Subject: servo motor for our feed axes

We build feed-axis units for a large machine-tool maker, who reopens our price every year. We need a flange-mounted AC servo motor with a toothed belt pulley on its shaft, 6,000 a year. It is a middle-priced product. Cost counts, but so does even torque, because ripple shows on milled surfaces.

It must give 40 N m at stall, 115 N m at the peak, 5.5 kW at 3,000 rpm, and run up to 4,000 rpm. Our amplifier works on 400 to 480 V, gives 25 A continuously and 110 A at the peak, and trips at a winding temperature of 130 °C. The slide has its own brake and scale, so the motor only has to report its angle within the turn from power-on.

The flange is 174 mm square. The machine's plate has a 114.3 H7 bore and four M12 bolts on a 200 mm circle, and the motor goes in through that bore with its pulley on. The belt is S8M, 40 mm wide, on 36 teeth, centred 33.5 mm in front of the mounting face. Other axes use the same motor with a friction coupling, so the shaft end is 35 mm across and 79 mm long. It must carry 1,960 N across its tip and 590 N along it. With the same pull at the belt, the bearings should last 20,000 hours at an average of 1,000 rpm.

We have 310 mm behind the mounting face and 210 mm above the shaft's axis with the power plug on. Mass is limited to 33 kg with the pulley, lifted on M8 eye bolts. Air reaches 40 °C, with coolant and chips about: IP65. Our power cables suit a four-contact MIL-DTL-5015 shell 22 connector, pointing up. Our fitters must be able to change the position sensor without touching the belt.

You are motor builders with a good machine shop. We can fund one large press tool for the magnetic core, and you have nobody to spare for winding by hand.

# The design

### What the ratings ask for

The amplifier's 25 A must give 40 N m, so the winding needs 40 / 25 = 1.6 N m per ampere. At 3,000 rpm, 5.5 kW is only 17.5 N m. Stall therefore sizes the copper, and speed sizes the iron.

The pulley's pitch diameter is 36 × 8 / π = 91.7 mm. At 40 N m the belt's net pull is 870 N, and at 115 N m it is 2,510 N. The peak thus exceeds the rated 1,960 N for short times. It bends the shaft's step with 2,510 × 41.5 / 4,209 = 25 MPa, but the belt's pretension comes on top and has yet to be asked of the buyer.

### Filling a 174 mm square with torque

A rotor 100 mm across and 150 mm long works at 40 / (2 × π/4 × 0.1² × 0.15) = 17 kPa of shear at its surface, which is moderate for a closed motor without a fan. To keep the core as large as the flange allows, its own sheets form the housing: 172 mm across the flats, and 168 mm across the slants, which clear the M12 bolts.

| Choice | Alternative | Why it loses |
|---|---|---|
| Core as housing | Core in an 8 mm aluminium shell | The core shrinks to 156 mm and must grow to 150 × (172/156)² = 182 mm; the motor is then 308 mm long, and has one more large piece |
| Coils pushed onto teeth from outside | Winding through slots open at the bore | Slow to wind, and the openings pulse the magnets' field |
| 0.35 mm sheet | 0.5 mm sheet | Eddy loss grows with thickness squared, to twice as much, at 200 Hz |
| Friction clamp in the pulley | Key | 115 N m puts 6.6 kN on a key at 17.5 mm radius, reversing, and any play shows in the cut |
| Sensor on its own bearings | Code disc on the motor's shaft | A fitter would have to centre the disc at the machine |

### Twelve teeth, eight poles, no winding by hand

The stator has two parts. A ring of twelve teeth, joined at the bore by 0.6 mm bridges, takes one preformed coil on each tooth. The yoke is then shrunk over the tooth ends. The bridges close the slots, so the magnets see little slot ripple.

Each coil has 14 turns of 4 × 1.2 mm wire, wound on edge. Four in series make a phase. At 25 A the wire carries 25 / 4.8 = 5.2 A/mm². A phase has about 20.9 m of wire, or 0.075 ohm cold. Hot, the three lose 3 × 0.104 × 25² = 195 W at stall.

The flux linkage is estimated at 0.2 Wb. At 4,000 rpm that gives 4 × 419 × 0.2 × 1.22 = 410 V between lines, so the top speed needs some field weakening on a 400 V supply.

Eight poles and twelve slots cog every 15°. The outer two of the four magnet rows are therefore turned 7.5° against the inner two. One rotor sheet does both, turned over about its keyway.

A 53 g magnet pulls outward with 0.053 × 0.046 × 419² = 430 N, or 0.35 MPa on its bond. If the bond fails, leaning lips stop the magnet after about 0.2 mm of the 0.8 mm air gap.

### Holding the shaft in warm aluminium

A 6208 sits in front and a 6206 behind, 182 mm apart. A pull of 1,960 N at the tip loads the front one with 1,960 × 284 / 182 = 3,060 N. At the shaft's step from 35 to 40 mm it bends with 1,960 × 87 / 4,209 = 41 MPa; sharp corners may treble that, against about 250 MPa for C45 in fatigue.

Aluminium outgrows steel, so a bearing set straight into the bracket would come loose. Steel sleeves are shrunk in by 0.1 mm. At 105 °C the front fit loses 88 × 10 × 10⁻⁶ × 85 = 0.075 mm, and the loosest pair within tolerance has 0.078 mm to lose, less what its roughness gives up, so its grip there isn't shown. The sleeves' bores are finished after shrinking, true to the brackets' spigots.

The front bearing fixes the shaft both ways: the sleeve's collar takes a pull, and its staked lip a push. The rear bearing floats against a 120 N wave washer.

Four M6 bolts clamp brackets and stack. At 7 N m each gives about 5.8 kN. With friction of 0.1 at 83 mm radius they hold 190 N m, against 115.

### A pulley that passes the machine's bore

The pulley's flanges are 98 mm across and pass the 114.3 mm bore. A bought clamp, 35 by 70 mm, carries 430 N m. It spreads with about 200 kN over 24 mm of length, or 38 MPa. Under the belt grooves the wall is 7.3 mm thick, and sees about 200 MPa. The pulley is therefore C45 steel.

### Knowing the angle, and changing the sensor

The encoder is one unit under the cover: a cast base, a spindle in two 6800 bearings, a glass disc and a board with a reflective absolute read head. A PEEK cross-slide disc drives it and takes up misalignment. Four screws hold the unit, and two of them jack it out. The belt stays on. The board also passes on the winding's temperature, from a thermistor bonded to a coil, so that the amplifier can trip; the circuit for this isn't in the model yet.

### Materials and how each piece is made

| Piece | Material | Process, and what it asks |
|---|---|---|
| Brackets | Aluminium A356 | Gravity die casting: 1.5° draft, 1.2 mm stock on machined faces |
| Rotor, tooth and yoke sheets | M270-35A | One progressive die; each blank comes from inside the next, 428 of each to a motor, 24 of the yoke's with a round opening for the brackets' spigots |
| Magnets | Neodymium | Bought, four to a pole |
| Coils, links, star bar | Copper | The same flat wire, bent |
| Slot liners, separators | PET; its aramid paper facing isn't in the model yet | Constant section, cut to length |
| End insulators, connection ring | PPS-GF40 | Moulded; drafted walls |
| Shaft | C45 | Turned, hardened at the seal, seats ground |
| Sleeves, ring nut | C45 | Turned from tube |
| Rotor end plates | Stainless 304 | Blanked, bored, tapped |
| Pulley; its flanges | C45; DC01 | Hobbed; pressed, then staked on |
| Encoder base | Aluminium A380 | Die-cast, bearing seats turned |
| Encoder spindle, spacer | Stainless 303 | Turned |
| Cover | PBT-GF30 | Moulded, one slide for the signal connector |
| Gaskets | Nitrile sponge and sheet | Die-cut |

Bearings, seals, screws, clamp, connectors and sensor chip are bought. The 35 × 90 mm shaft seal is no stock size and has to be moulded for us.

### Leads, and the order of assembly

Power leads run from the top receptacle to three coils, with slack so that the pins can be clicked in outside the seat. The earth lead has its own screw in the rear bracket. The signal connector's wires loop round the board, so the cover can be laid aside before unplugging.

1. Put coils on the teeth, shrink the yoke on, weld the links and pot them under their ring.
2. Stack core and magnets, shrink them on the shaft, and balance.
3. Set the stator on the rear bracket and connect the leads while the bore is open.
4. Lower in the rotor with the front bracket, on a guide, and tighten the tie bolts.
5. Fit seal, encoder, cover, pulley and plug.

### Check against the brief

| Target | Result | Verdict |
|---|---|---|
| 40 N m at 25 A | 1.6 N m/A, estimated hot; no current to spare | To be tested; if short, the core must grow into the 34 mm left behind |
| 115 N m | About 75 A of the amplifier's 110 | To be tested |
| 5.5 kW; 4,000 rpm | About 340 W lost at 5.5 kW; field weakening at top speed | To be tested |
| Even torque | Closed slots, skewed rows | To be tested |
| Trip at 130 °C | Estimated margin about 10 K in 40 °C air | Heat run needed; at standstill one phase may carry 35 A, unseen by the one thermistor, so each phase needs its own |
| 1,960 N and 590 N on the shaft | 41 MPa; front bearing 3,060 N of 17.9 kN static; staked lip 590 / (π × 88 × 1) = 2 MPa | Met |
| 20,000 h at the belt | Front bearing 2,570 N; (29 / 2.57)³ million turns, or 24,000 h | Met for load; grease life in the heat to be tested |
| Flange, pilot, shaft, belt | 174 mm; 114.3 −0.025/0 mm; four 13.5 mm holes on 200 mm; 35 × 79 mm; belt centre 56 − 45/2 = 33.5 mm | Met |
| Through the bore with pulley | 98 mm in 114.3 mm | Met |
| 310 mm long | 276 mm | Met |
| 210 mm high with plug | 87 + 18 + 0.8 + 83 = 189 mm, without the cable's bend | Met for the plug; a 16 mm cable can't turn in the 21 mm left, so ask the buyer for an opening above or an angled plug |
| 33 kg | 29.7 kg, estimated | Met; weigh the first |
| Power connector, M8 eye bolts | Shell 22 on top; two tapped holes, 80 kg for one eye bolt to JIS B 1168 | Met |
| IP65 | Sealed at every joint | To be tested |
| Angle from power-on | Absolute within one turn | Met, once the amplifier's data protocol is known |
| Sensor change | Belt untouched | Met for the exchange; the routine for the new offset is still to be devised |
| One core tool, no hand winding | One die, preformed coils | Met |
| Price at 6,000 a year | | Not costed; to be worked out before release |

Weak spots:

- The power contacts are rated 46 A, so the 75 A peaks must stay short, and the amplifier's limit must be set there, which the buyer hasn't agreed yet.
- With the full pull always at the shaft's tip, the front bearing lasts only about 14,000 h.
- The loosest front sleeve loses its grip by about 108 °C, or sooner for its roughness, so the heat run must measure that bracket too, and a tighter fit has to be worked out before release.
- The cover's 2.5 mm rim squeezes a strip of gasket under 2 mm wide, and must be widened inward.
- A new encoder needs its offset to the magnets measured again; a routine for that with the belt on is still to be devised.
- Turns are not counted with the power off, so the machine relies on its scale.
- The first bracket castings should be sectioned or X-rayed.

design.py (build123d, millimetres) builds the pieces and their assembly, and ends with product, the parts list, where each made piece names the folder of its shop programs. Its other words: bodies: what moves as one, the first standing still; joins: how the copies of a body hold; joints: a tree, each at 0 in the pose drawn; cables: drawn only; order: each copy with the way it comes from, and how far; show: about six seconds of the product at work; stands: false if it is held, hung or bolted down; mounted: what a wall, door or bench holds; part_of: the larger machine; carries: the load of its use; yearly: how many are made in a year; spec: the ratings, loads, sizes and flows of such a product; drives: what moves each axis; tools: tool points with their payload; tolerances: datums, sizes and fits that matter, by piece. Part 1 of 3:

FILE: design.py
"""AC servo motor, 174 mm flange, 40 N m, with a timing pulley on a keyless clamp.

The motor is drawn along its own Z, from the flange face back to the cover, with Y up; MOTOR lays it on the floor.
"""
import math

from build123d import *


# ---------------------------------------------------------------- flange and front bracket
FLANGE = 174
FLANGE_T = 8.5
CORNER_CLIP, CORNER_R, EDGE_R = 11, 2, 1
MOUNT_PCD, MOUNT_HOLE = 200, 13.5  # for four M12 bolts
PAD_D, PAD_T, PAD_NECK = 29.5, 16, 22
WASHER_SEAT_D, WASHER_SEAT = 25, 15  # spot faces for ISO 7089 washers
WASHER_RIM_ARCS = (360, 230, 360, 360)  # so much of each spot face's rim is broken; the lifting boss shields the rest
PILOT_D, PILOT_H = 114.3, 3
PILOT_BAND = (-0.025, 0)  # for the machine's H7 bore
FRONT_L = 41
FRONT_LIFT_X, REAR_LIFT_X, LIFT_THREAD = 52, 53, 8
LIFT_DEEP = 17  # for M8 eye bolts to JIS B 1168 or DIN 580
LIFT_Z, LIFT_BOSS_SIDE, LIFT_BOSS_R, LIFT_EDGE_R = 21, 61, 8, 1.5
DRAFT = 1.5
STOCK, BASE_STOCK = 1.2, 0.5  # on machined faces of the brackets and of the encoder's base
BLEND = 1.5  # in the inside corners of the castings
LEAD_IN = 0.5
EDGE_BREAK = 0.3  # on the brackets' cut edges that a hand meets
ROOM_D, FRONT_FLOOR = 156, 5.5  # the hollow of both brackets
REGISTER_D, REGISTER_H, REGISTER_RELIEF = 161, 3.5, 0.3  # each bracket's spigot in its end of the stack
REGISTER_BAND, SPIGOT_BAND = (0, 0.12), (0, 0.04)  # a transition fit in the punched bore, which keeps the bearings in line
FRONT_HUB_D, FRONT_HUB_END = 99, 34
RIB_T, FRONT_RIB_TOP = 3, 22
TIE_PCD, TIE_ANGLE = 171, 22.5
TIE_D, TIE_HOLE, TIE_SINK_D, TIE_SINK = 6, 6.6, 10.5, 7.5
TIE_L, TIE_TAPPED = 200, 19
PIN_D, PIN_L, PIN_SET, PIN_ANGLE = 5, 20, 10, 67.5  # one spring pin clocks each bracket and earths the stack

# ---------------------------------------------------------------- stator: a wound ring of teeth, shrunk into the yoke
STATOR_FLATS, STATOR_SLANTS, STATOR_FLAT_W = 172, 168, 70
STACK_L = 150
SHEET_STEEL, SHEET_T, REGISTER_SHEETS = "electrical steel M270-35A", 0.35, 12  # thin, against the iron's heat at 200 Hz
STATOR_BORE = 101.6
TEETH, TOOTH_W, SLOT_FLOOR = 12, 17, 75
BRIDGE_T, BRIDGE_W, TIP_TO = 0.6, 2, 53.7  # tooth tips and bridges close the slots, so that the magnets see no slot ripple
NOTCH_FLOOR, NOTCH_PLAY, TOOTH_SHRINK = 76.5, 0.05, 0.06
LINER_T, LINER_R, LINER_CUFF, SLOT_PLAY = 0.5, 1, 2, 0.1
SEPARATOR_T, SEPARATOR_W, SEPARATOR_L = 0.8, 21, 168
INSULATOR_BORE, INSULATOR_WALL, INSULATOR_H, SADDLE_R = 103.2, 1.6, 9.5, 8
WIRE_W, WIRE_T, WIRE_PITCH = 4, 1.2, 1.3  # flat wire, wound on edge; the enamel fills the pitch
COIL_TURNS, COIL_R, COIL_STRAIGHT, COIL_TAIL, COIL_AT = 14, 11.3, 151, 21.5, 54.65  # the tails keep the welds' heat off the insulation
RING_BORE, RING_D, RING_H, RING_WALL = 102.8, 153, 6.8, 1.8  # the connection ring
LEAD_SLOT_W, LEAD_SLOT_ARC, PHASE_ANGLES = 4, 14, (60, 90, 120)  # over the first coils of U, V and W
FORK_L, FORK_T, FORK_H, FORK_PLAY = 6, 1.2, 3, 0.1
LINK_FROM, LINK_KNEE, LINK_MIDDLE, LINK_R = 8.8, 17, 66, 3
THERMISTOR_D, THERMISTOR_L, THERMISTOR_AT, THERMISTOR_COIL = 3, 12, 67, 60
LABEL_W, LABEL_L, LABEL_T, LABEL_FROM = 50, 55, 0.2, 133

# ---------------------------------------------------------------- rotor, bearings and seal
SHAFT_D, SHAFT_OUT, SHAFT_CHAMFER, CENTRE_D = 35, 79, 1, 5
SHAFT_BAND = (0, 0.01)  # of the output end
PRESS, BEARING_PRESS, FRONT_SLIDE, SLIDE = 0.02, 0.012, 0.01, 0.02  # on the diameter; journals k5 and k6, front seat H6, rear seat G6
FRONT_BEARING, FRONT_BEARING_AT = (40, 80, 18), 14  # 6208: bore, outside, width
REAR_BEARING, REAR_BEARING_AT = (30, 62, 16), 197  # 6206
FRONT_JOURNAL_BAND, REAR_JOURNAL_BAND = (-0.01, 0.001), (-0.01, 0.003)  # k5 and k6, from the sizes as drawn
FRONT_SLEEVE_D, REAR_SLEEVE_D, SLEEVE_SHRINK = 88, 67, 0.1  # steel sleeves, which the warm aluminium still grips
SEAT_STOCK = 0.2  # on the diameter; shrinking closes a sleeve, so its bore is sized last, in its bracket
RUN_OUT_D, RUN_OUT_L = 62.4, 1.5  # for the boring tool, at the rear sleeve's blind end
SLEEVE_COLLAR_D, SLEEVE_COLLAR_T, FRONT_SHOULDER_D = 93, 2, 72
SLEEVE_LIP_T, SLEEVE_LIP_L, SLEEVE_FLARE = 1, 1.5, 0.6  # the front sleeve's lip is staked into a chamfer of the bracket
RING_NUT_D, RING_NUT_PITCH, RING_NUT_L, RING_NUT_SLOT, RING_NUT_SLOT_H = 82, 1, 6, 6, 2.5  # M82 x 1
THREAD_RELIEF_D, THREAD_RELIEF_W, THREAD_RELIEF_TO = 82.5, 2, 14.5
JOURNAL_FROM, COLLAR_D, REAR_SHOULDER_D = 8, 50, 37
CORE_BORE, CORE_BAND, CORE_SHRINK = 44, (0, 0.075), 0.09  # the seat still grips the widest punched bore
END_PLATE_D, END_PLATE_T, END_PLATE_SHRINK = 96, 3, 0.06
KEY_W, KEY_H, KEY_L, KEY_SUNK, KEY_PROUD, KEY_PLAY, KEY_ANGLE = 12, 8, 140, 5, 3.3, 0.05, 22.5  # DIN 6885 A; two, opposite, for balance
POLES, ROTOR_D, POLE_FLAT, LIP_TOP, MAGNET_EDGE_R = 8, 100, 42, 45.2, 0.25
MAGNET_W, MAGNET_TOP_W, MAGNET_ROWS, BOND = 32.5, 29, 4, 0.1  # a magnet that comes unstuck meets the lips after 0.2 of the 0.8 gap
SKEW = 7.5  # between the outer rows of magnets and the inner, against the cogging of the twelve slots
LIGHTENING_D, LIGHTENING_PCD = 11, 66
WEIGHT_D, WEIGHT_L = 6, 8  # balance screws, which reach through the end plates into those holes
STUB_D, STUB_FROM, SHAFT_END, REAR_CENTRE_D = 18, 214, 219, 3.5
TANG_W, TANG_L = 5, 4.5
SEAL_D, SEAL_W, SEAL_SUNK = 90, 8, 1
SEAL_PRESS = 0.3  # of its rubber on the bore and of its lips on the shaft
WAVE_OD, WAVE_ID, WAVE_T, WAVE_H = 61.6, 52.3, 0.7, 2.8  # 4.8 high when free, at 60 N/mm: 120 N
WAVE_SUNK = 0.15  # drawn so far into the bearing and into its seat
# circlips: groove diameter, groove width, thickness, lug, back, plier hole, gap
SHAFT_CLIP = (37.5, 1.85, 1.75, 6, 4.4, 2.5, 5.6)  # DIN 471 40 x 1.75
SPINDLE_CLIP = (9.6, 1.1, 1, 3.3, 1.8, 1.5, 2.4)  # DIN 471 10 x 1

# ---------------------------------------------------------------- rear bracket, from its face on the stator
REAR_L, REAR_PARTING = 46, 24
SEAT, SEAT_H, SEAT_R = 42, 18, 4
LUG_R = 9.5
REAR_FLOOR = 41.5
REAR_HUB_D, REAR_HUB_FROM, REAR_WEB_T, REAR_WEB_HOLE, REAR_RIB_TOP = 76, 5.5, 3.5, 50, 33
SEAT_BORE = 33.5
EARTH_R, EARTH_ANGLE, EARTH_TOP, EARTH_BOSS_D, EARTH_SPOT_D, EARTH_HEADING = 58, 135, 31, 10, 12, 255
LOCK_WASHER_T = 0.9
GROMMET_R, GROMMET_ANGLE, GROMMET_HOLE, GROMMET_BORE, GROMMET_D, GROMMET_LIP = 53, 45, 10, 7, 14, 2  # it passes the thermistor's plug
GROMMET_PANEL, GROMMET_SINK_D = 1.5, 16
M3_TAPPED, M4_TAPPED = 8, 9
GASKET_T, GASKET_SQUEEZED = 1, 0.8  # nitrile under the power receptacle

# ---------------------------------------------------------------- power connector: MIL-DTL-5015, shell 22, four contacts
POWER_FLANGE, POWER_FLANGE_T, POWER_SCREWS = 41.3, 3, 31.75
POWER_THREAD, POWER_PITCH, POWER_NOSE, POWER_MOUTH, POWER_MOUTH_L = 34.9, 25.4 / 18, 19, 30, 14  # 1 3/8-18 UNEF
POWER_BACK_D, POWER_BACK_L = 31, 7
CONTACT_D, CONTACT_SQUARE, CONTACT_OUT, BARREL_D, BARREL_L = 3.6, 11, 11, 5.5, 7
NUT_D, NUT_FROM, NUT_TO = 40.5, 8, 28
BACK_NUT_D, BACK_NUT_FROM, BACK_NUT_TO = 38, 30, 51.5
SHELL_D, SHELL_TO = 32, 83
KNURLS = 60
POWER_CABLE_D = 16

# ---------------------------------------------------------------- coupling and encoder, from the rear bracket's back
SLIDER_D, SLIDER_T, SLIDER_SLOT, SLIDER_MOUTH, SLIDER_FLOAT = 19, 2, 4, 0.8, 0.3
SLIDER_GRIP = TANG_W - 0.04  # the disc springs on the tangs without backlash
BASE_D, BASE_T, ENCODER_PCD, ENCODER_BOSS_D, BASE_JACK_ANGLE = 88, 3.5, 80, 9, 135
SPIGOT_D, SPIGOT_PLAY, SPIGOT_BORE, SPIGOT_L, RECESS_L = 62, 0.1, 54, 5.5, 6
ORING, ORING_GROOVE_D, ORING_GROOVE_W, ORING_AT = (58, 2), 58.6, 2.65, -3
TUBE_D, TUBE_FROM, TUBE_TO, TUBE_SHOULDER_D = 26, -10, 10, 17
SMALL_BEARING, SMALL_BEARING_AT, SPACER_L, SPACER_BORE = (10, 19, 5), -8, 5, 16.5  # 6800
SPINDLE_NECK_D, HUB_D, HUB_FROM, HUB_T = 11.6, 24, 11, 2
HUB_SPIGOT_D, HUB_SPIGOT_L = 11.8, 1.5  # the disc has room on it, to be centred by its track within 0.003 before the glue sets
DRIVER_SLOT_W, DRIVER_SLOT_H, DRIVER_HOLE = 1.5, 1.2, 6  # a screwdriver turns the tang into line, through the board
DISC_D, DISC_BORE, DISC_T, DISC_LINES, LINE_PITCH = 48, 12, 1.1, 640, 0.2048  # the pitch is the read head's
HEAD_W, HEAD_T, HEAD_GAP = 5, 0.9, 1.5  # optoQFN32
RIM_D, RIM_T, RIM_LIP, POST_D = 70, 2.5, 1.2, 7
BOARD_D, BOARD_PLAY, BOARD_T, BOARD_PCD, BOARD_HOLE, BOARD_ANGLE = 67, 0.15, 1.6, 59, 3.2, 90
HEADER_PITCH, HEADER_W, HEADER_H, HEADER_END, HEADER_HOLE, PLUG_TOP = 2, 4, 5.6, 2.05, 0.8, 8  # Harwin Datamate L-Tek
SIGNAL_HEADER_AT, SENSOR_HEADER_AT = (0, 21), (15, 15)

# ---------------------------------------------------------------- cover, from its rim
SKIRT_L = 10.5
COVER_L, COVER_WALL, CAP_FLATS, CAP_CORNER_R = 37.5, 2.5, 120, 8
CAP_ROOT_R = COVER_WALL / 2  # where the cap stands on the skirt; one wall more inside
SCREW_CUP_D, SCREW_POCKET_D, COVER_RIB_T, COVER_RIB_H = 13, 8, 1.4, 5
GASKET_BAND, GASKET_EAR_D, SPONGE_T = 6.5, 14.5, 2  # closed-cell nitrile sponge
STOP_D, STOP_H, STOP_HOLE = 7.5, 1.35, 8  # the screws clamp through these collars, which leave the sponge squeezed by a third
SIGNAL_AT, SIGNAL_THREAD, SIGNAL_HOLE, SIGNAL_FLAT = 22.5, 14, 14.2, 6.4
SIGNAL_FLANGE_D, SIGNAL_FLANGE_T, SIGNAL_NOSE_D, SIGNAL_NOSE, SIGNAL_BACK, SIGNAL_CUP_L = 21, 2.5, 15, 14, 7, 3
PANEL_ORING, PANEL_GROOVE_W, PANEL_GROOVE_H = (15, 1.5), 2, 1.15  # under the signal receptacle's flange

# ---------------------------------------------------------------- pulley (S8M, ISO 13050) and clamp, from their front face
PULLEY_OUT, PULLEY_TEETH, PULLEY_D, PULLEY_W, PULLEY_TURN = 56, 36, 90.3, 41, 6
BELT_PITCH, GROOVE_DEEP, GROOVE_W, GROOVE_FLANK_R, GROOVE_ROOT_R, TOOTH_TIP_R = 8, 2.83, 5.2, 5.3, 0.4, 0.75
PULLEY_FLANGE_D, PULLEY_FLANGE_T, PULLEY_FLARE_D, PULLEY_FLARE = 98, 1.5, 89, 8
PULLEY_SPIGOT_D, PULLEY_SPIGOT_PLAY, STAKE = 79, 0.3, 0.5
BALANCE_R, BALANCE_D, BALANCE_ANGLES = 37.2, 2.5, (44, 50, 56, 143, 225, 320, 326, 332)
CLAMP_D, CLAMP_GAP, CLAMP_PCD, CLAMP_SCREWS, CLAMP_TURN, CLAMP_SLIT, CLAMP_SLIT_ANGLE = 70, 0.4, 54, 8, 41, 1.5, 202.5
CLAMP_L, CLAMP_FLANGE_T, CLAMP_DRAW, CLAMP_CONE_D, CLAMP_TAPER, CLAMP_STOP_D = 36, 8, 4, 45, 6, 64
CLAMP_SCREW_L = 25

# ---------------------------------------------------------------- sizes that follow
SLOPE = math.tan(math.radians(DRAFT))
ROW_SHEETS = int(STACK_L / MAGNET_ROWS / SHEET_T)
SHEETS = MAGNET_ROWS * ROW_SHEETS
SHEET_PITCH = STACK_L / SHEETS
YOKE_SHEETS = SHEETS - 2 * REGISTER_SHEETS
STACK_MIDDLE = FRONT_L + STACK_L / 2
REAR_AT = FRONT_L + STACK_L
BACK_AT = REAR_AT + REAR_L
COVER_AT = BACK_AT + STOP_H
SEAT_TOP = FLANGE / 2 + SEAT_H
OUTER_TAIL = COIL_AT + (COIL_TURNS - 0.5) * WIRE_PITCH
COIL_CROWN = STACK_MIDDLE + COIL_STRAIGHT / 2 + COIL_R + WIRE_W / 2
TAIL_END = STACK_MIDDLE + COIL_STRAIGHT / 2 + COIL_TAIL
RING_TOP = TAIL_END + RING_WALL
SEAL_TO = SEAL_SUNK - PILOT_H + SEAL_W
FRONT_BEARING_TO = FRONT_BEARING_AT + FRONT_BEARING[2]
REAR_BEARING_TO = REAR_BEARING_AT + REAR_BEARING[2]
GROMMET_SINK = REAR_L - REAR_FLOOR - GROMMET_PANEL
WAVE_SEAT = REAR_BEARING_TO + WAVE_H - REAR_AT
MAGNET_L = STACK_L / MAGNET_ROWS
END_PLATE_BORE = CORE_BORE + CORE_SHRINK - END_PLATE_SHRINK
SHEET_KEY_ANGLE = KEY_ANGLE - SKEW / 2
SLIDER_AT = SHAFT_END + SLIDER_FLOAT
SPINDLE_FROM = SLIDER_AT + SLIDER_T + SLIDER_FLOAT - BACK_AT
SMALL_BEARINGS_TO = SMALL_BEARING_AT + 2 * SMALL_BEARING[2] + SPACER_L
TRACK_R = DISC_LINES * LINE_PITCH / math.tau
BOARD_AT = HUB_FROM + HUB_T + DISC_T + HEAD_GAP + HEAD_T
RIM_TOP = BOARD_AT + RIM_LIP
PULLEY_STEP = PULLEY_FLANGE_T + STAKE
PULLEY_L = PULLEY_W + 2 * PULLEY_STEP
MIN_Z = (Align.CENTER, Align.CENTER, Align.MIN)
MOTOR = Location(Plane((0, 0, FLANGE / 2), x_dir=(-1, 0, 0), z_dir=(0, 1, 0)))


def polar(radius, angle):
    return radius * math.cos(math.radians(angle)), radius * math.sin(math.radians(angle))


def turned_by(point, angle):
    c, s = polar(1, angle)
    return point[0] * c - point[1] * s, point[0] * s + point[1] * c


def ring_of(diameter, count, first=0):
    return [polar(diameter / 2, first + 360 * k / count) for k in range(count)]


MOUNTS = ring_of(MOUNT_PCD, 4, 45)
TIES = ring_of(TIE_PCD, 4, TIE_ANGLE)
PIN_AT = polar(TIE_PCD / 2, PIN_ANGLE)
STACKING_HOLES = COVER_SCREWS = ring_of(TIE_PCD, 4, PIN_ANGLE)
TOOTH_ANGLES = [360 * k // TEETH for k in range(TEETH)]
SLOT_ANGLES = [a + 180 / TEETH for a in TOOTH_ANGLES]
LINK_ANGLES, STAR_ANGLES = TOOTH_ANGLES[2:-1], (-30, 0, 30)  # the coils whose outer tails go on to the third coil, and those that end in the star
LIGHTENING_HOLES = ring_of(LIGHTENING_PCD, POLES)
ENCODER_SCREWS = ring_of(ENCODER_PCD, 4)
BASE_JACKS = ring_of(ENCODER_PCD, 2, BASE_JACK_ANGLE)
BOARD_SCREWS = ring_of(BOARD_PCD, 3, BOARD_ANGLE)
CLAMP_HOLES = ring_of(CLAMP_PCD, CLAMP_SCREWS)
JACK_HOLES = ring_of(CLAMP_PCD, CLAMP_SCREWS // 2, 540 / CLAMP_SCREWS)
POWER_HOLES = ring_of(POWER_SCREWS * math.sqrt(2), 4, 45)
CONTACTS = ring_of(CONTACT_SQUARE * math.sqrt(2), 4, 45)
SIGNAL_PINS = [(2.2 * (k - (n - 1) / 2), 2.4 * row) for row, n in ((-1, 3), (0, 4), (1, 3)) for k in range(n)]
SEAT_FACE = Plane((0, SEAT_TOP, REAR_PARTING), x_dir=(1, 0, 0), z_dir=(0, 1, 0))
CAP_TOP = Location((0, CAP_FLATS / 2 - (SIGNAL_AT - SKIRT_L) * SLOPE, SIGNAL_AT), (DRAFT - 90, 0, 0))


# ================================================================ sketches that several pieces share
def half_section(points):
    """A closed outline of (radius, z), to revolve about Z."""
    with BuildSketch(Plane.XZ) as section:
        Polygon(*points, align=None)
    return section.sketch


def outline(points, z=0, radius=0):
    with BuildSketch(Plane.XY.offset(z)) as flat:
        Polygon(*points, align=None)
        if radius:
            fillet(flat.vertices(), radius)
    return flat.sketch


def octagon(flats, slants=None):
    """Corners of an octagon, from its widths across the flats and across the slants."""
    half = flats / 2
    side = (slants or flats) / math.sqrt(2) - half
    return [turned_by(p, 90 * k) for k in range(4) for p in ((half, side), (side, half))]


def stator_corners(grow=0):
    """The octagon of the stator, whose four flats stand a step above its slants."""
    half, side = STATOR_FLATS / 2 + grow, STATOR_FLAT_W / 2 + grow
    step = (STATOR_SLANTS / 2 + grow) * math.sqrt(2) - side
    return [turned_by(p, 90 * k) for k in range(4) for p in ((half, side), (step, side), (side, step), (side, half))]


def flange_corners(z):
    """The clipped square of the flange, which the draft narrows behind its face."""
    return octagon(FLANGE - 2 * z * SLOPE, (FLANGE - CORNER_CLIP) * math.sqrt(2) - 2 * z * SLOPE)


def rib_section(inner, root, top, thick):
    """A drafted rib across X, from its root to its top in z."""
    wide = thick / 2 + abs(top - root) * SLOPE
    with BuildSketch(Plane.YZ.offset(inner)) as section:
        Polygon((-wide, root), (wide, root), (thick / 2, top), (-thick / 2, top), align=None)
    return section.sketch


def inside_corners(part, among):
    """Those of these edges at which two faces of the part meet in a hollow corner."""
    sides = {edge: [] for edge in among}
    for face in part.faces():
        for edge in face.edges():
            if edge in sides:
                sides[edge].append((face.normal_at(edge @ 0.5), edge % 0.5))
    return [edge for edge, side in sides.items() if side[0][0].cross(side[-1][0]).dot(side[0][1]) < -0.3]


def drilled(d, thread, depth):
    """Half section of a tapped hole below z = 0: the thread, the core drill three pitches deeper, and its point."""
    pitch = {3: 0.5, 4: 0.7, 6: 1, 8: 1.25}[d]
    floor = depth + 3 * pitch
    return half_section([(0, 1), (d / 2, 1), (d / 2, -depth), (thread / 2, -depth), (thread / 2, -floor), (0, -floor - 0.3 * thread)])


def tapped_hole(d, depth):
    with BuildPart() as hole:
        revolve(drilled(d, {3: 2.5, 4: 3.3, 6: 5, 8: 6.8}[d], depth), axis=Axis.Z)
    return hole.part


def countersink(d):
    """It breaks the mouth of a hole that lies below z = 0."""
    r = d / 2 + EDGE_BREAK
    with BuildPart() as cone:
        revolve(half_section([(0, 1), (r + 1, 1), (0, -r)]), axis=Axis.Z)
    return cone.part


def pin_hole():
    """A drilled hole above z = 0, for a spring pin."""
    r = PIN_D / 2
    with BuildPart() as hole:
        revolve(half_section([(0, -1), (r, -1), (r, PIN_SET), (0, PIN_SET + 0.6 * r)]), axis=Axis.Z)
    return hole.part


def register_line(face, way):
    """The turned line of a bracket's spigot, from its end past the relief to the face; way is 1 if it stands toward +Z."""
    r = REGISTER_D / 2
    line = [(r - LEAD_IN, REGISTER_H), (r, REGISTER_H - LEAD_IN), (r, 1.3), (r - REGISTER_RELIEF, 0.6), (r - REGISTER_RELIEF, 0)]
    return [(x, face + way * h) for x, h in line]


def cast_register(face, way):
    r = REGISTER_D / 2 + STOCK
    line = [(0, 0), (r + 1.3, 0), (r + 1.3, STOCK), (r + 0.2, STOCK + 1.1), (r, REGISTER_H + STOCK), (0, REGISTER_H + STOCK)]
    return half_section([(x, face + way * h) for x, h in line])


# ================================================================ front bracket
SEAL_LINE = [(SEAL_D / 2 + LEAD_IN, -PILOT_H), (SEAL_D / 2, LEAD_IN - PILOT_H), (SEAL_D / 2, SEAL_TO)]
FLARE_LINE = [(FRONT_SLEEVE_D / 2 + SLEEVE_FLARE, SEAL_TO), (FRONT_SLEEVE_D / 2, SEAL_TO + SLEEVE_FLARE)]
FRONT_SEAT_LINE = [(FRONT_SLEEVE_D / 2 + LEAD_IN, FRONT_HUB_END), (FRONT_SLEEVE_D / 2, FRONT_HUB_END - LEAD_IN), (FRONT_SLEEVE_D / 2, SEAL_TO)]


def front_casting():
    """The front bracket as it leaves the die, which parts at the flange face."""
    face, end, hub_end, mouth = -STOCK, FRONT_L + STOCK, FRONT_HUB_END + STOCK, FRONT_L + REGISTER_H + 2
    with BuildPart() as room:  # the hollow that takes the coils' end turns
        with Locations((0, 0, FRONT_FLOOR)):
            Cone(ROOM_D / 2 - (FRONT_L - FRONT_FLOOR) * SLOPE, ROOM_D / 2 + (mouth - FRONT_L) * SLOPE, mouth - FRONT_FLOOR, align=MIN_Z)
        hub = FRONT_HUB_D / 2 + (hub_end - FRONT_FLOOR) * SLOPE
        revolve(half_section([(0, FRONT_FLOOR), (hub, FRONT_FLOOR), (FRONT_HUB_D / 2, hub_end), (0, hub_end)]), axis=Axis.Z, mode=Mode.SUBTRACT)
        fillet(room.faces().sort_by(Axis.Z)[0].edges(), 3)
        rib = extrude(rib_section(FRONT_HUB_D / 2 - 2, 0, FRONT_RIB_TOP, RIB_T), FLANGE / 4, dir=(1, 0, 0), mode=Mode.PRIVATE)
        with PolarLocations(0, 8):
            add(rib, mode=Mode.SUBTRACT)
    with BuildPart() as casting:
        loft([outline(flange_corners(z), z, CORNER_R) for z in (face, FLANGE_T)], ruled=True)
        fillet(casting.faces().sort_by(Axis.Z)[-1].edges(), EDGE_R)
        loft([outline(stator_corners((FLANGE - STATOR_FLATS) / 2 - z * SLOPE), z, EDGE_R) for z in (face, end)], ruled=True)
        revolve(cast_register(FRONT_L, 1), axis=Axis.Z)
        with BuildPart() as pads:  # under the mounting bolts
            with BuildSketch(Plane.XY.offset(FLANGE_T - 2 * EDGE_R)):
                with PolarLocations(MOUNT_PCD / 2, 4, 45):
                    Circle(PAD_D / 2)
                    Rectangle(PAD_D / 2 + 5, PAD_NECK, align=(Align.MAX, Align.CENTER))
            extrude(amount=PAD_T - FLANGE_T + 2 * EDGE_R, taper=DRAFT)
            fillet(pads.edges().group_by(Axis.Z)[-1], EDGE_R)
        with BuildPart() as boss:  # lifting boss, flush with the top
            side, back = -LIFT_BOSS_SIDE, LIFT_Z + LIFT_BOSS_R
            with BuildSketch(Plane.XZ.offset(-FLANGE / 4)) as plan:
                Polygon((side - back * SLOPE, 1), (-STATOR_FLAT_W / 4, 1), (-STATOR_FLAT_W / 4, back), (side, back), align=None)
                fillet(plan.vertices().group_by(Axis.Y)[-1].sort_by(Axis.X)[0], LIFT_BOSS_R)
            extrude(amount=-FLANGE / 2)
            loft([outline(flange_corners(z), z) for z in (face, end)], ruled=True, mode=Mode.INTERSECT)
            fillet([edge for edge in boss.faces().sort_by(Axis.Y)[-1].edges() if edge.center().Z > 2 and edge.center().X < -STATOR_FLAT_W / 2], LIFT_EDGE_R)
        pilot = PILOT_D / 2 + STOCK
        revolve(half_section([(0, face), (0, -PILOT_H - STOCK), (pilot, -PILOT_H - STOCK), (pilot + 0.3, face)]), axis=Axis.Z)
        add(room.part, mode=Mode.SUBTRACT)
        fillet(inside_corners(casting.part, casting.edges(Select.LAST)), BLEND)
        seal, seat = SEAL_D / 2 - STOCK, FRONT_SLEEVE_D / 2 - STOCK
        revolve(half_section([(0, face - PILOT_H), (seal, face - PILOT_H), (seal - 0.4, SEAL_TO - STOCK), (seat, SEAL_TO - STOCK), (seat - 0.7, hub_end + 1), (0, hub_end + 1)]),
                axis=Axis.Z, mode=Mode.SUBTRACT)
        with Locations((0, 0, face)), Locations(*MOUNTS):  # cored, and drilled out later
            Cone(MOUNT_HOLE / 2 - STOCK - 0.6, MOUNT_HOLE / 2 - STOCK, PAD_T + STOCK, align=MIN_Z, mode=Mode.SUBTRACT)
    return casting.part


FRONT_LIFT = Plane((-FRONT_LIFT_X, FLANGE / 2 - LIFT_Z * SLOPE, LIFT_Z), x_dir=(1, 0, 0), z_dir=(0, 1, 0))


def make_front_bracket():
    pilot, hub, top = PILOT_D / 2, FRONT_HUB_D / 2 + 1, FRONT_L + REGISTER_H
    with BuildPart() as bracket:
        add(front_casting())
        revolve(half_section([(0, -10), (FLANGE, -10), (FLANGE, 0), (pilot, 0), (pilot, LEAD_IN - PILOT_H), (pilot - LEAD_IN, -PILOT_H), *SEAL_LINE, *FLARE_LINE,
                              (0, SEAL_TO + SLEEVE_FLARE)]), axis=Axis.Z, mode=Mode.SUBTRACT)
        revolve(half_section([(0, SEAL_TO), *FRONT_SEAT_LINE[::-1], (hub, FRONT_HUB_END), (hub, top), *register_line(FRONT_L, 1), (FLANGE, FRONT_L), (FLANGE, top + 2), (0, top + 2)]),
                axis=Axis.Z, mode=Mode.SUBTRACT)
        face = [f for f in bracket.faces().filter_by(Plane.XY) if abs(f.center().Z) < 0.01][0]
        chamfer(face.outer_wire().edges(), LEAD_IN)
        with Locations(*MOUNTS):
            Cylinder(MOUNT_HOLE / 2, PAD_T, align=MIN_Z, mode=Mode.SUBTRACT)
            Cone(MOUNT_HOLE / 2 + LEAD_IN, MOUNT_HOLE / 2, LEAD_IN, align=MIN_Z, mode=Mode.SUBTRACT)
            with Locations((0, 0, WASHER_SEAT)):
                Cylinder(WASHER_SEAT_D / 2, FRONT_L, align=MIN_Z, mode=Mode.SUBTRACT)
                add(countersink(MOUNT_HOLE), mode=Mode.SUBTRACT)
        r, low = WASHER_SEAT_D / 2, PAD_T - EDGE_BREAK
        for xy, arc in zip(MOUNTS, WASHER_RIM_ARCS):
            rim = revolve(half_section([(r - 1, low), (r, low), (r + 1, low + 1), (r - 1, low + 1)]), axis=Axis.Z, revolution_arc=arc, mode=Mode.PRIVATE)
            with Locations(Location(xy, 180 - arc / 2)):
                add(rim, mode=Mode.SUBTRACT)
        with Locations(Plane.XY.reverse()), Locations(*[(x, -y) for x, y in TIES]):
            CounterBoreHole(TIE_HOLE / 2, TIE_SINK_D / 2, TIE_SINK)
            add(countersink(TIE_SINK_D), mode=Mode.SUBTRACT)
        with Locations(Location((*PIN_AT, FRONT_L), (180, 0, 0))):
            add(pin_hole(), mode=Mode.SUBTRACT)
        with Locations(FRONT_LIFT):
            add(tapped_hole(LIFT_THREAD, LIFT_DEEP), mode=Mode.SUBTRACT)
            add(countersink(LIFT_THREAD), mode=Mode.SUBTRACT)
    return bracket.part


THREAD_FROM, SLEEVE_TO = SEAL_TO + SLEEVE_LIP_L, FRONT_HUB_END + SLEEVE_COLLAR_T


def front_sleeve_lines(staked):
    """Outside and lip's bore, both from the mouth, with the lip flared or still straight."""
    r = (FRONT_SLEEVE_D + SLEEVE_SHRINK) / 2
    bore = r - SLEEVE_LIP_T
    if staked:
        outside, inside = [[(x + SLEEVE_FLARE, SEAL_TO), (x, SEAL_TO + SLEEVE_FLARE)] for x in (r, bore)]
    else:
        outside, inside = [(r - EDGE_BREAK, SEAL_TO - EDGE_BREAK), (r, SEAL_TO)], [(bore, SEAL_TO - EDGE_BREAK)]
    return [*outside, (r, FRONT_HUB_END), (SLEEVE_COLLAR_D / 2, FRONT_HUB_END), (SLEEVE_COLLAR_D / 2, SLEEVE_TO)], [*inside, (bore, THREAD_FROM)]


def front_sleeve_seat():
    """From the thread's relief through the bearing's seat and past its shoulder."""
    seat, neck = (FRONT_BEARING[1] + FRONT_SLIDE) / 2, FRONT_SHOULDER_D / 2
    return [(seat + 0.4, THREAD_RELIEF_TO), (seat, THREAD_RELIEF_TO + 0.8), (seat, FRONT_BEARING_TO), (neck, FRONT_BEARING_TO), (neck, SLEEVE_TO)]


def front_sleeve_body(staked):
    thread, relief, relief_from = RING_NUT_D / 2, THREAD_RELIEF_D / 2, THREAD_RELIEF_TO - THREAD_RELIEF_W
    outside, lip = front_sleeve_lines(staked)
    inside = [*lip, (thread + 0.3, THREAD_FROM), (thread, THREAD_FROM + 0.3), (thread, relief_from), (relief, relief_from), (relief, THREAD_RELIEF_TO), *front_sleeve_seat()]
    with BuildPart() as sleeve:
        revolve(half_section(outside + inside[::-1]), axis=Axis.Z)
    return sleeve.part


def make_front_sleeve():
    """Its collar takes a pull on the shaft, and its staked lip a push."""
    return front_sleeve_body(staked=True)


def ring_nut_outside():
    r, lead = RING_NUT_D / 2, 0.7 * RING_NUT_PITCH
    return [(r - lead, 0), (r, lead), (r, RING_NUT_L - lead), (r - lead, RING_NUT_L)]


def make_ring_nut():
    """It clamps the front bearing's outer ring on the sleeve's shoulder; a face spanner takes its slots."""
    with BuildPart() as nut:
        revolve(half_section([(FRONT_SHOULDER_D / 2, 0), *ring_nut_outside(), (FRONT_SHOULDER_D / 2, RING_NUT_L)]), axis=Axis.Z)
        with PolarLocations(0, 2, angular_range=180):
            Box(RING_NUT_D + 2, RING_NUT_SLOT, RING_NUT_SLOT_H, align=MIN_Z, mode=Mode.SUBTRACT)
    return nut.part


def rear_sleeve_lines():
    """Outside and bore, both from the mouth."""
    r, seat, length = (REAR_SLEEVE_D + SLEEVE_SHRINK) / 2, (REAR_BEARING[1] + SLIDE) / 2, WAVE_SEAT - REAR_HUB_FROM
    run_out = [(RUN_OUT_D / 2, length - RUN_OUT_L), (RUN_OUT_D / 2, length)]
    return [(r, 0), (r, length - 2 * LEAD_IN), (r - LEAD_IN, length)], [(seat + LEAD_IN, 0), (seat, 2 * LEAD_IN), (seat, length - RUN_OUT_L), *run_out]


def make_rear_sleeve():
    outside, bore = rear_sleeve_lines()
    with BuildPart() as sleeve:
        revolve(half_section(outside + bore[::-1]), axis=Axis.Z)
    return sleeve.part


# ================================================================ rear bracket
def rear_flats(z):
    return FLANGE - 2 * abs(z - REAR_PARTING) * SLOPE


def seat_plan():
    """The connector seat from above, drafted both ways from the parting."""
    half, narrow = SEAT / 2, SEAT / 2 * (1 - SLOPE)
    with BuildSketch() as plan:
        Polygon((half, 0), (narrow, half), (-narrow, half), (-half, 0), (-narrow, -half), (narrow, -half), align=None)
        fillet([v for v in plan.vertices() if abs(v.Y) > 1], SEAT_R)
    return plan.sketch


def rear_casting():
    """The rear bracket as it leaves the die, which parts through the seat and the lug; a slide forms the seat's bore."""
    face, end, mouth = -STOCK, REAR_L + STOCK, -REGISTER_H - 2
    with BuildPart() as room:  # the hollow that takes the end turns and the leads
        with Locations((0, 0, mouth)):
            Cone(ROOM_D / 2 - mouth * SLOPE, ROOM_D / 2 - REAR_FLOOR * SLOPE, REAR_FLOOR - mouth, align=MIN_Z)
        fillet(room.faces().sort_by(Axis.Z)[-1].edges(), 2)
        hub = REAR_HUB_D / 2 + (REAR_FLOOR - REAR_HUB_FROM) * SLOPE
        revolve(half_section([(0, REAR_HUB_FROM - STOCK), (REAR_HUB_D / 2, REAR_HUB_FROM - STOCK), (hub, REAR_FLOOR - 1.5), (hub + 1.5, REAR_FLOOR), (hub + 1.5, end), (0, end)]),
                axis=Axis.Z, mode=Mode.SUBTRACT)
        with Locations((*polar(EARTH_R, EARTH_ANGLE), EARTH_TOP - STOCK)):
            Cone(EARTH_BOSS_D / 2, EARTH_BOSS_D / 2 + 0.5, REAR_L - EARTH_TOP, align=MIN_Z, mode=Mode.SUBTRACT)
        with BuildSketch(Plane.XY.offset(EARTH_TOP)):  # bosses for the encoder's screws, tied to the hub
            with PolarLocations(ENCODER_PCD / 2 - ENCODER_BOSS_D / 2, 4):
                SlotCenterToCenter(ENCODER_BOSS_D, ENCODER_BOSS_D)
        extrude(amount=REAR_L - EARTH_TOP, taper=-DRAFT, mode=Mode.SUBTRACT)
        rib = extrude(rib_section(REAR_HUB_D / 2 - 2, REAR_L, REAR_RIB_TOP, RIB_T), FLANGE / 4 + 6, dir=(1, 0, 0), mode=Mode.PRIVATE)
        with PolarLocations(0, 8, TIE_ANGLE):
            add(rib, mode=Mode.SUBTRACT)
    with BuildPart() as casting:
        loft([outline(octagon(rear_flats(z)), z) for z in (face, REAR_PARTING, end)], ruled=True)
        revolve(cast_register(0, -1), axis=Axis.Z)
        with BuildSketch(SEAT_FACE.offset(STOCK)):  # connector seat
            add(seat_plan())
        extrude(amount=-SEAT_H - 3)
        with BuildPart() as lug:  # lifting lug, flush with the top
            with BuildSketch(SEAT_FACE):
                with Locations((REAR_LIFT_X / 2 + SEAT / 4, 0)):
                    SlotCenterToCenter(REAR_LIFT_X - SEAT / 2, 2 * LUG_R)
            extrude(amount=-SEAT_H - FLANGE / 6)
            loft([outline(octagon(rear_flats(z), FLANGE + 60), z) for z in (face, REAR_PARTING, end)], ruled=True, mode=Mode.INTERSECT)
        add(room.part, mode=Mode.SUBTRACT)
        fillet([edge for edge in inside_corners(casting.part, casting.edges()) if edge.center().Z > 0], BLEND)
        seat, web, recess, neck = REAR_SLEEVE_D / 2 - STOCK, WAVE_SEAT + REAR_WEB_T, SPIGOT_D / 2 - STOCK, REAR_WEB_HOLE / 2
        revolve(half_section([(0, 0), (seat, 0), (seat - 0.7, WAVE_SEAT - STOCK), (neck + 0.2, WAVE_SEAT - STOCK), (neck, web), (recess - 2, web), (recess - 0.7, web + 1.5),
                              (recess, end + 1), (0, end + 1)]), axis=Axis.Z, mode=Mode.SUBTRACT)
        add(seat_core(), mode=Mode.SUBTRACT)
    return casting.part


def seat_core():
    """The way for the power leads, down through the connector seat."""
    deep = SEAT_H + 14
    with BuildPart() as core:
        with Locations(SEAT_FACE.offset(-deep)):
            Cone(SEAT_BORE / 2 - deep * SLOPE, SEAT_BORE / 2 + STOCK * SLOPE, deep + STOCK, align=MIN_Z)
    return core.part


REAR_LIFT = Plane((REAR_LIFT_X, FLANGE / 2, REAR_PARTING), x_dir=(1, 0, 0), z_dir=(0, 1, 0))
REAR_SEAT_LINE = [(REAR_SLEEVE_D / 2 + LEAD_IN, REAR_HUB_FROM), (REAR_SLEEVE_D / 2, REAR_HUB_FROM + LEAD_IN), (REAR_SLEEVE_D / 2, WAVE_SEAT)]
RECESS_LINE = [(SPIGOT_D / 2 + LEAD_IN, REAR_L), (SPIGOT_D / 2, REAR_L - 2 * LEAD_IN), (SPIGOT_D / 2, REAR_L - RECESS_L)]


def make_rear_bracket():
    with BuildPart() as bracket:
        add(rear_casting())
        hub = REAR_HUB_D / 2 + 1
        revolve(half_section([(0, -REGISTER_H - 2), (FLANGE, -REGISTER_H - 2), (FLANGE, 0), *register_line(0, -1)[::-1], (hub, -REGISTER_H), (hub, REAR_HUB_FROM), *REAR_SEAT_LINE,
                              (0, WAVE_SEAT)]), axis=Axis.Z, mode=Mode.SUBTRACT)
        revolve(half_section([(0, REAR_L + 2), (FLANGE, REAR_L + 2), (FLANGE, REAR_L), *RECESS_LINE, (0, REAR_L - RECESS_L)]), axis=Axis.Z, mode=Mode.SUBTRACT)
        split(bisect_by=SEAT_FACE, keep=Keep.BOTTOM)
        stator_rim, back_rim = [max((f for f in bracket.faces().filter_by(Plane.XY) if abs(f.center().Z - z) < 0.01), key=lambda f: f.area).outer_wire().edges() for z in (0, REAR_L)]
        seat_rim = bracket.faces().sort_by(Axis.Y)[-1].outer_wire().edges()
        open_rim = [edge for edge in back_rim if edge.center().Y < rear_flats(REAR_L) / 2 - 1]  # its top lies in the nook between seat and cover
        chamfer([*stator_rim, *seat_rim, *open_rim], EDGE_BREAK)
        with Locations(*[Location((x, y, 0), (180, 0, 0)) for x, y in TIES]):
            add(tapped_hole(TIE_D, TIE_TAPPED), mode=Mode.SUBTRACT)
        with Locations(PIN_AT):
            add(pin_hole(), mode=Mode.SUBTRACT)
        with Locations(Location((*polar(EARTH_R, EARTH_ANGLE), EARTH_TOP), (180, 0, 0))):  # spot-faced to bare metal
            Cylinder(EARTH_SPOT_D / 2, 2 * STOCK, align=MIN_Z, mode=Mode.SUBTRACT)
            add(tapped_hole(4, M4_TAPPED), mode=Mode.SUBTRACT)
        with Locations((0, 0, REAR_L)):
            with Locations(*ENCODER_SCREWS, *COVER_SCREWS):
                add(tapped_hole(4, M4_TAPPED), mode=Mode.SUBTRACT)
            with Locations(polar(GROMMET_R, GROMMET_ANGLE)):
                CounterBoreHole(GROMMET_HOLE / 2, GROMMET_SINK_D / 2, GROMMET_SINK, REAR_L - REAR_FLOOR + 1)
        with Locations(SEAT_FACE), Locations(*POWER_HOLES):
            add(tapped_hole(3, M3_TAPPED), mode=Mode.SUBTRACT)
        with Locations(REAR_LIFT):
            add(tapped_hole(LIFT_THREAD, LIFT_DEEP), mode=Mode.SUBTRACT)
            add(countersink(LIFT_THREAD), mode=Mode.SUBTRACT)
    return bracket.part


# ================================================================ stator
def flank(along, inset=0):
    """Half the width of a slot at that distance from the axis; its flanks are those of parallel teeth."""
    c, s = polar(1, 180 / TEETH)
    return (along * s - TOOTH_W / 2 - inset) / c


def mirrored(side):
    """An outline that is symmetric about X, from its half above."""
    return [(x, -y) for x, y in side] + side[::-1]


def slot_corners():
    """A slot along +X: from its bridge, under the tooth tips, to its floor."""
    return mirrored([(STATOR_BORE / 2 + BRIDGE_T, BRIDGE_W / 2), (TIP_TO, flank(TIP_TO)), (SLOT_FLOOR, flank(SLOT_FLOOR))])


def tooth_ring_corners():
    """Round the twelve teeth, whose ends are shrunk into the yoke's notches."""
    _, tip, bridge = slot_corners()[3:]
    side = [turned_by((x, -y), 180 / TEETH) for x, y in (bridge, tip)] + [(NOTCH_FLOOR + TOOTH_SHRINK / 2, TOOTH_W / 2)]
    return [turned_by(p, a) for a in TOOTH_ANGLES for p in mirrored(side)]


def yoke_corners():
    """Round the inside of the yoke: a notch for each tooth, and between the notches the slots' floors."""
    half, (c, s) = (TOOTH_W + NOTCH_PLAY) / 2, polar(1, 180 / TEETH)
    return [turned_by(p, a) for a in TOOTH_ANGLES for p in mirrored([((SLOT_FLOOR - half * s) / c, half), (NOTCH_FLOOR, half)])]


def housing_sheet(inside):
    """A sheet of the stack's outside, round that opening."""
    with BuildPart() as sheet:
        with BuildSketch():
            add(outline(stator_corners(), radius=EDGE_R))
            add(inside, mode=Mode.SUBTRACT)
            with Locations(*TIES):
                Circle(TIE_HOLE / 2, mode=Mode.SUBTRACT)
            with Locations(*STACKING_HOLES):
                Circle(PIN_D / 2, mode=Mode.SUBTRACT)
        extrude(amount=SHEET_T)
    return sheet.part


def make_stator_lamination():
    return housing_sheet(outline(yoke_corners()))


def make_register_lamination():
    with BuildSketch() as bore:  # for a bracket's spigot
        Circle(REGISTER_D / 2)
    return housing_sheet(bore.sketch)


def make_tooth_lamination():
    with BuildPart() as sheet:
        with BuildSketch():
            Polygon(*tooth_ring_corners(), align=None)
            Circle(STATOR_BORE / 2, mode=Mode.SUBTRACT)
        extrude(amount=SHEET_T)
    return sheet.part


def make_slot_liner():
    """A channel that lines both teeth and their tips, with a cuff past each end of the stack."""
    edge = SLOT_FLOOR - SLOT_PLAY
    with BuildPart() as liner:
        with BuildSketch() as section:
            Polygon(*mirrored([(TIP_TO, flank(TIP_TO)), (edge, flank(edge)), (edge, flank(edge, LINER_T)), (TIP_TO + LINER_T, flank(TIP_TO + LINER_T, LINER_T))]), align=None)
            fillet(section.vertices().group_by(Axis.X)[1], LINER_R - LINER_T)
            fillet(section.vertices().group_by(Axis.X)[0], LINER_R)
        extrude(amount=STACK_L / 2 + LINER_CUFF, both=True)
    return liner.part


def make_phase_separator():
    """Its web parts the two coils of a slot and their end turns, and its head lines the slot's floor."""
    back = SLOT_FLOOR - SLOT_PLAY
    with BuildPart() as separator:
        with BuildSketch():
            with Locations((back, 0)):
                Rectangle(SEPARATOR_T, SEPARATOR_W, align=(Align.MAX, Align.CENTER))
                Rectangle(back - TIP_TO - LINER_T, SEPARATOR_T, align=(Align.MAX, Align.CENTER))
        extrude(amount=SEPARATOR_L / 2, both=True)
    return separator.part


def saddles(inset):
    """The twelve saddles that carry the end turns over the teeth, or with inset the hollows under them."""
    inner, outer, high = (INSULATOR_BORE + INSULATOR_WALL + inset) / 2, SLOT_FLOOR - inset, INSULATOR_H - inset
    with BuildPart() as saddle:
        with BuildSketch(Plane.YZ) as section:
            Rectangle(TOOTH_W - 2 * SLOT_PLAY - 2 * inset, high, align=(Align.CENTER, Align.MIN))
            fillet(section.vertices().group_by(Axis.Y)[-1], SADDLE_R - inset)
        extrude(amount=outer)
        revolve(half_section([(inner, 0), (outer, 0), (outer - INSULATOR_H * SLOPE, INSULATOR_H), (inner + INSULATOR_H * SLOPE, INSULATOR_H)]), axis=Axis.Z, mode=Mode.INTERSECT)
    with BuildPart() as twelve:
        with PolarLocations(0, TEETH):
            add(saddle.part)
    return twelve.part


def make_end_insulator():
    """A collar between the end turns and the bore, with a saddle on each tooth."""
    r, lean = INSULATOR_BORE / 2, INSULATOR_H * SLOPE / 2
    with BuildPart() as insulator:
        revolve(half_section([(r, 0), (r + INSULATOR_WALL, 0), (r + INSULATOR_WALL - lean, INSULATOR_H), (r - lean, INSULATOR_H)]), axis=Axis.Z)
        add(saddles(0))
        add(saddles(INSULATOR_WALL), mode=Mode.SUBTRACT)
    return insulator.part

def make_coil():
    """Fourteen conductors a side round one tooth, with both tails toward -X."""
    with BuildPart() as bow:
        with BuildSketch(Plane.YZ.offset(COIL_STRAIGHT / 2)):
            with Locations((-COIL_R, 0)):
                Rectangle(WIRE_W, WIRE_T)
        sweep(path=Edge.make_helix(WIRE_PITCH, WIRE_PITCH / 2, COIL_R).rotate(Axis.Z, -90).translate((COIL_STRAIGHT / 2, 0, 0)), is_frenet=True)
    half_turns = [Location((0, 0, k * WIRE_PITCH / 2), (0, 0, 180 * k)) for k in range(2 * COIL_TURNS)]
    tail = -(COIL_STRAIGHT + COIL_TAIL) / 2
    with BuildPart() as coil:
        with Locations(*half_turns), Locations((0, -COIL_R, 0)):
            Box(COIL_STRAIGHT, WIRE_W, WIRE_T)
        with Locations(*half_turns[:-1]):
            add(bow.part)
        with Locations((tail, -COIL_R, 0), (tail, COIL_R, (COIL_TURNS - 0.5) * WIRE_PITCH)):
            Box(COIL_TAIL, WIRE_W, WIRE_T)
    return coil.part


def link_corners():
    """From the inner face of one coil's outer tail to the outer face of the inner tail of the third coil on."""
    outer, inner = OUTER_TAIL - WIRE_T, COIL_AT + WIRE_T
    return [(outer, LINK_FROM), (outer, LINK_KNEE), polar(LINK_MIDDLE, 45), (LINK_KNEE, inner), (LINK_FROM, inner)]


def star_corners():
    """Along the inner faces of the last three outer tails."""
    outer = OUTER_TAIL - WIRE_T
    knee = (outer, outer * math.tan(math.pi / TEETH))
    return [turned_by(p, a) for p, a in zip(((outer, LINK_FROM), knee, knee, (outer, 2 * COIL_R - LINK_FROM)), (STAR_ANGLES[0], *STAR_ANGLES))]


def bent_bar(corners):
    """The coils' flat wire, standing on edge."""
    with BuildPart() as bar:
        with BuildSketch():
            with BuildLine():
                FilletPolyline(*corners, radius=LINK_R)
            trace(line_width=WIRE_T)
        extrude(amount=WIRE_W)
    return bar.part


def make_coil_link():
    return bent_bar(link_corners())


def make_star_bar():
    return bent_bar(star_corners())


def ring_form(inset):
    """The connection ring's outside, or with inset its trough, which is open toward the coils."""
    inner, outer, high = RING_BORE / 2 + inset, RING_D / 2 - inset, RING_H - inset
    with BuildPart() as form:
        revolve(half_section([(inner, 0), (outer, 0), (outer - high * SLOPE, high), (inner + high * SLOPE, high)]), axis=Axis.Z)
        fillet(form.faces().sort_by(Axis.Z)[-1].edges(), 0.4 if inset else 0.8)
    return form.part


def ring_trough():
    """The trough, less a fork on each long straight of the links; the three leads leave it through slots in its floor."""
    bars = [[turned_by(p, a) for p in link_corners()] for a in LINK_ANGLES] + [star_corners()]
    straights = [Edge.make_line(a, b) for bar in bars for a, b in zip(bar, bar[1:]) if math.dist(a, b) > 4 * FORK_L]
    forks = [Plane(line @ 0.4, x_dir=line % 0, z_dir=(0, 0, 1)).location for line in straights]
    floor, tail = Plane.XY.offset(RING_H - RING_WALL), -math.degrees(math.atan2(COIL_R, COIL_AT))
    with BuildPart() as trough:
        add(ring_form(RING_WALL))
        with BuildSketch(floor):
            with Locations(*forks), GridLocations(0, WIRE_T + 2 * FORK_PLAY + FORK_T, 1, 2):
                Rectangle(FORK_L, FORK_T)
        extrude(amount=-FORK_H, mode=Mode.SUBTRACT)
        with BuildSketch(floor):
            for angle in PHASE_ANGLES:
                first = angle + tail - LEAD_SLOT_ARC / 2
                SlotArc(Edge.make_circle(math.hypot(COIL_AT, COIL_R), start_angle=first, end_angle=first + LEAD_SLOT_ARC), LEAD_SLOT_W)
        extrude(amount=RING_WALL)
    return trough.part


def make_connection_ring():
    """After welding, it is filled with a stiff resin paste and pushed over the links."""
    with BuildPart() as ring:
        add(ring_form(0))
        add(ring_trough(), mode=Mode.SUBTRACT)
    return ring.part


def make_thermistor():
    with BuildPart() as bead:
        Cylinder(THERMISTOR_D / 2, THERMISTOR_L, align=MIN_Z)
        fillet(bead.edges().filter_by(GeomType.CIRCLE).sort_by(Axis.Z)[0], THERMISTOR_D / 3)
    return bead.part


def make_label():
    with BuildPart() as label:
        with BuildSketch():
            RectangleRounded(LABEL_W, LABEL_L, 1)
        extrude(amount=LABEL_T)
    return label.part


# ================================================================ rotor
def shaft_steps():
    """Each step of the shaft: diameter, from, to, chamfer at the end that faces away from the collar."""
    collar_to, seat_to = FRONT_L - END_PLATE_T, REAR_AT + END_PLATE_T
    front = [(SHAFT_D, -SHAFT_OUT, JOURNAL_FROM, SHAFT_CHAMFER), (FRONT_BEARING[0] + BEARING_PRESS, JOURNAL_FROM, FRONT_BEARING_TO, LEAD_IN), (COLLAR_D, FRONT_BEARING_TO, collar_to, LEAD_IN)]
    rear = [(STUB_D, SHAFT_END, STUB_FROM, LEAD_IN), (REAR_BEARING[0] + BEARING_PRESS, STUB_FROM, REAR_BEARING_AT, LEAD_IN),
            (REAR_SHOULDER_D, REAR_BEARING_AT, seat_to + LEAD_IN, LEAD_IN), (CORE_BORE + CORE_SHRINK, seat_to + LEAD_IN, collar_to, LEAD_IN)]
    return front, rear


def stepped(steps):
    """The (radius, z) line over such steps."""
    return [p for d, a, b, c in steps for p in ((d / 2 - c, a), (d / 2, a + math.copysign(c, b - a)), (d / 2, b))]


def make_shaft():
    front, rear = shaft_steps()
    cone = 1 / math.tan(math.radians(30)) / 2  # depth of a 60 degree centre hole for each mm across
    with BuildPart() as shaft:
        revolve(half_section([(0, CENTRE_D * cone - SHAFT_OUT), (CENTRE_D / 2, -SHAFT_OUT), *stepped(front), *stepped(rear)[::-1],
                              (REAR_CENTRE_D / 2, SHAFT_END), (0, SHAFT_END - REAR_CENTRE_D * cone)]), axis=Axis.Z)
        with BuildSketch(Plane.XY.offset(FRONT_BEARING_AT)):  # circlip groove
            Circle(COLLAR_D / 2)
            Circle(SHAFT_CLIP[0] / 2, mode=Mode.SUBTRACT)
        extrude(amount=-SHAFT_CLIP[1], mode=Mode.SUBTRACT)
        for side in (Plane.YZ, Plane.YZ.rotated((0, 0, 180))):  # keyways
            with BuildSketch(side.offset(CORE_BORE / 2 - KEY_SUNK)):
                with Locations((0, STACK_MIDDLE)):
                    SlotOverall(KEY_L, KEY_W, rotation=90)
            extrude(amount=KEY_H, mode=Mode.SUBTRACT)
        with Locations(Location((0, 0, SHAFT_END), (180, 0, 0))):  # tang that drives the encoder
            add(beside_tang(), mode=Mode.SUBTRACT)
    return shaft.part


def beside_tang():
    """What is milled away above z = 0 to leave a tang along Y, with a lead-in on both edges."""
    half = TANG_W / 2
    with BuildPart() as waste:
        extrude(half_section([(half - LEAD_IN, 0), (STUB_D, 0), (STUB_D, TANG_L), (half, TANG_L), (half, LEAD_IN)]), amount=STUB_D, both=True)
        mirror(about=Plane.YZ)
    return waste.part


def rotor_corners():
    """A flat for each magnet, between lips that lean over its edges."""
    foot, top = MAGNET_W / 2 + 1.5 * BOND, MAGNET_TOP_W / 2 + BOND
    return [turned_by(p, 360 * k / POLES) for k in range(POLES) for p in ((LIP_TOP, -top), (POLE_FLAT, -foot), (POLE_FLAT, foot), (LIP_TOP, top))]


def make_rotor_lamination():
    with BuildPart() as sheet:
        with BuildSketch():
            Polygon(*rotor_corners(), align=None)
            Circle(CORE_BORE / 2, mode=Mode.SUBTRACT)
            Rectangle(CORE_BORE + 2 * KEY_PROUD, KEY_W + KEY_PLAY, rotation=SHEET_KEY_ANGLE, mode=Mode.SUBTRACT)
            with Locations(*LIGHTENING_HOLES):
                Circle(LIGHTENING_D / 2, mode=Mode.SUBTRACT)
        extrude(amount=SHEET_T)
    return sheet.part


def make_magnet():
    with BuildPart() as magnet:
        with BuildSketch() as section:
            with BuildLine():
                Polyline((LIP_TOP, MAGNET_TOP_W / 2), (POLE_FLAT + BOND, MAGNET_W / 2), (POLE_FLAT + BOND, -MAGNET_W / 2), (LIP_TOP, -MAGNET_TOP_W / 2))
                ThreePointArc((LIP_TOP, -MAGNET_TOP_W / 2), (ROTOR_D / 2, 0), (LIP_TOP, MAGNET_TOP_W / 2))
            make_face()
            fillet(section.vertices().group_by(Axis.X)[0], MAGNET_EDGE_R)
        extrude(amount=MAGNET_L / 2 - BOND, both=True)
    return magnet.part


def make_end_plate():
    bore = END_PLATE_BORE / 2
    with BuildPart() as plate:
        revolve(half_section([(bore + LEAD_IN, 0), (END_PLATE_D / 2, 0), (END_PLATE_D / 2, END_PLATE_T), (bore, END_PLATE_T), (bore, LEAD_IN)]), axis=Axis.Z)
        with Locations(*LIGHTENING_HOLES):  # tapped for balance screws
            Cylinder(WEIGHT_D / 2, END_PLATE_T, align=MIN_Z, mode=Mode.SUBTRACT)
    return plate.part


# ================================================================ pulley
def belt_groove():
    """A groove along +X; each flank is an arc about a point of the pitch line."""
    floor, pitch_r = PULLEY_D / 2 - GROOVE_DEEP, PULLEY_TEETH * BELT_PITCH / math.tau
    with BuildSketch() as groove:
        with Locations((floor, 0)):
            Rectangle(2 * GROOVE_DEEP, 2 * GROOVE_W, align=(Align.MIN, Align.CENTER))
        for side in (1, -1):
            with Locations((pitch_r, side * (GROOVE_FLANK_R - GROOVE_W / 2))):
                Circle(GROOVE_FLANK_R, mode=Mode.INTERSECT)
        fillet(groove.vertices().group_by(Axis.X)[0], GROOVE_ROOT_R)
    return groove.sketch
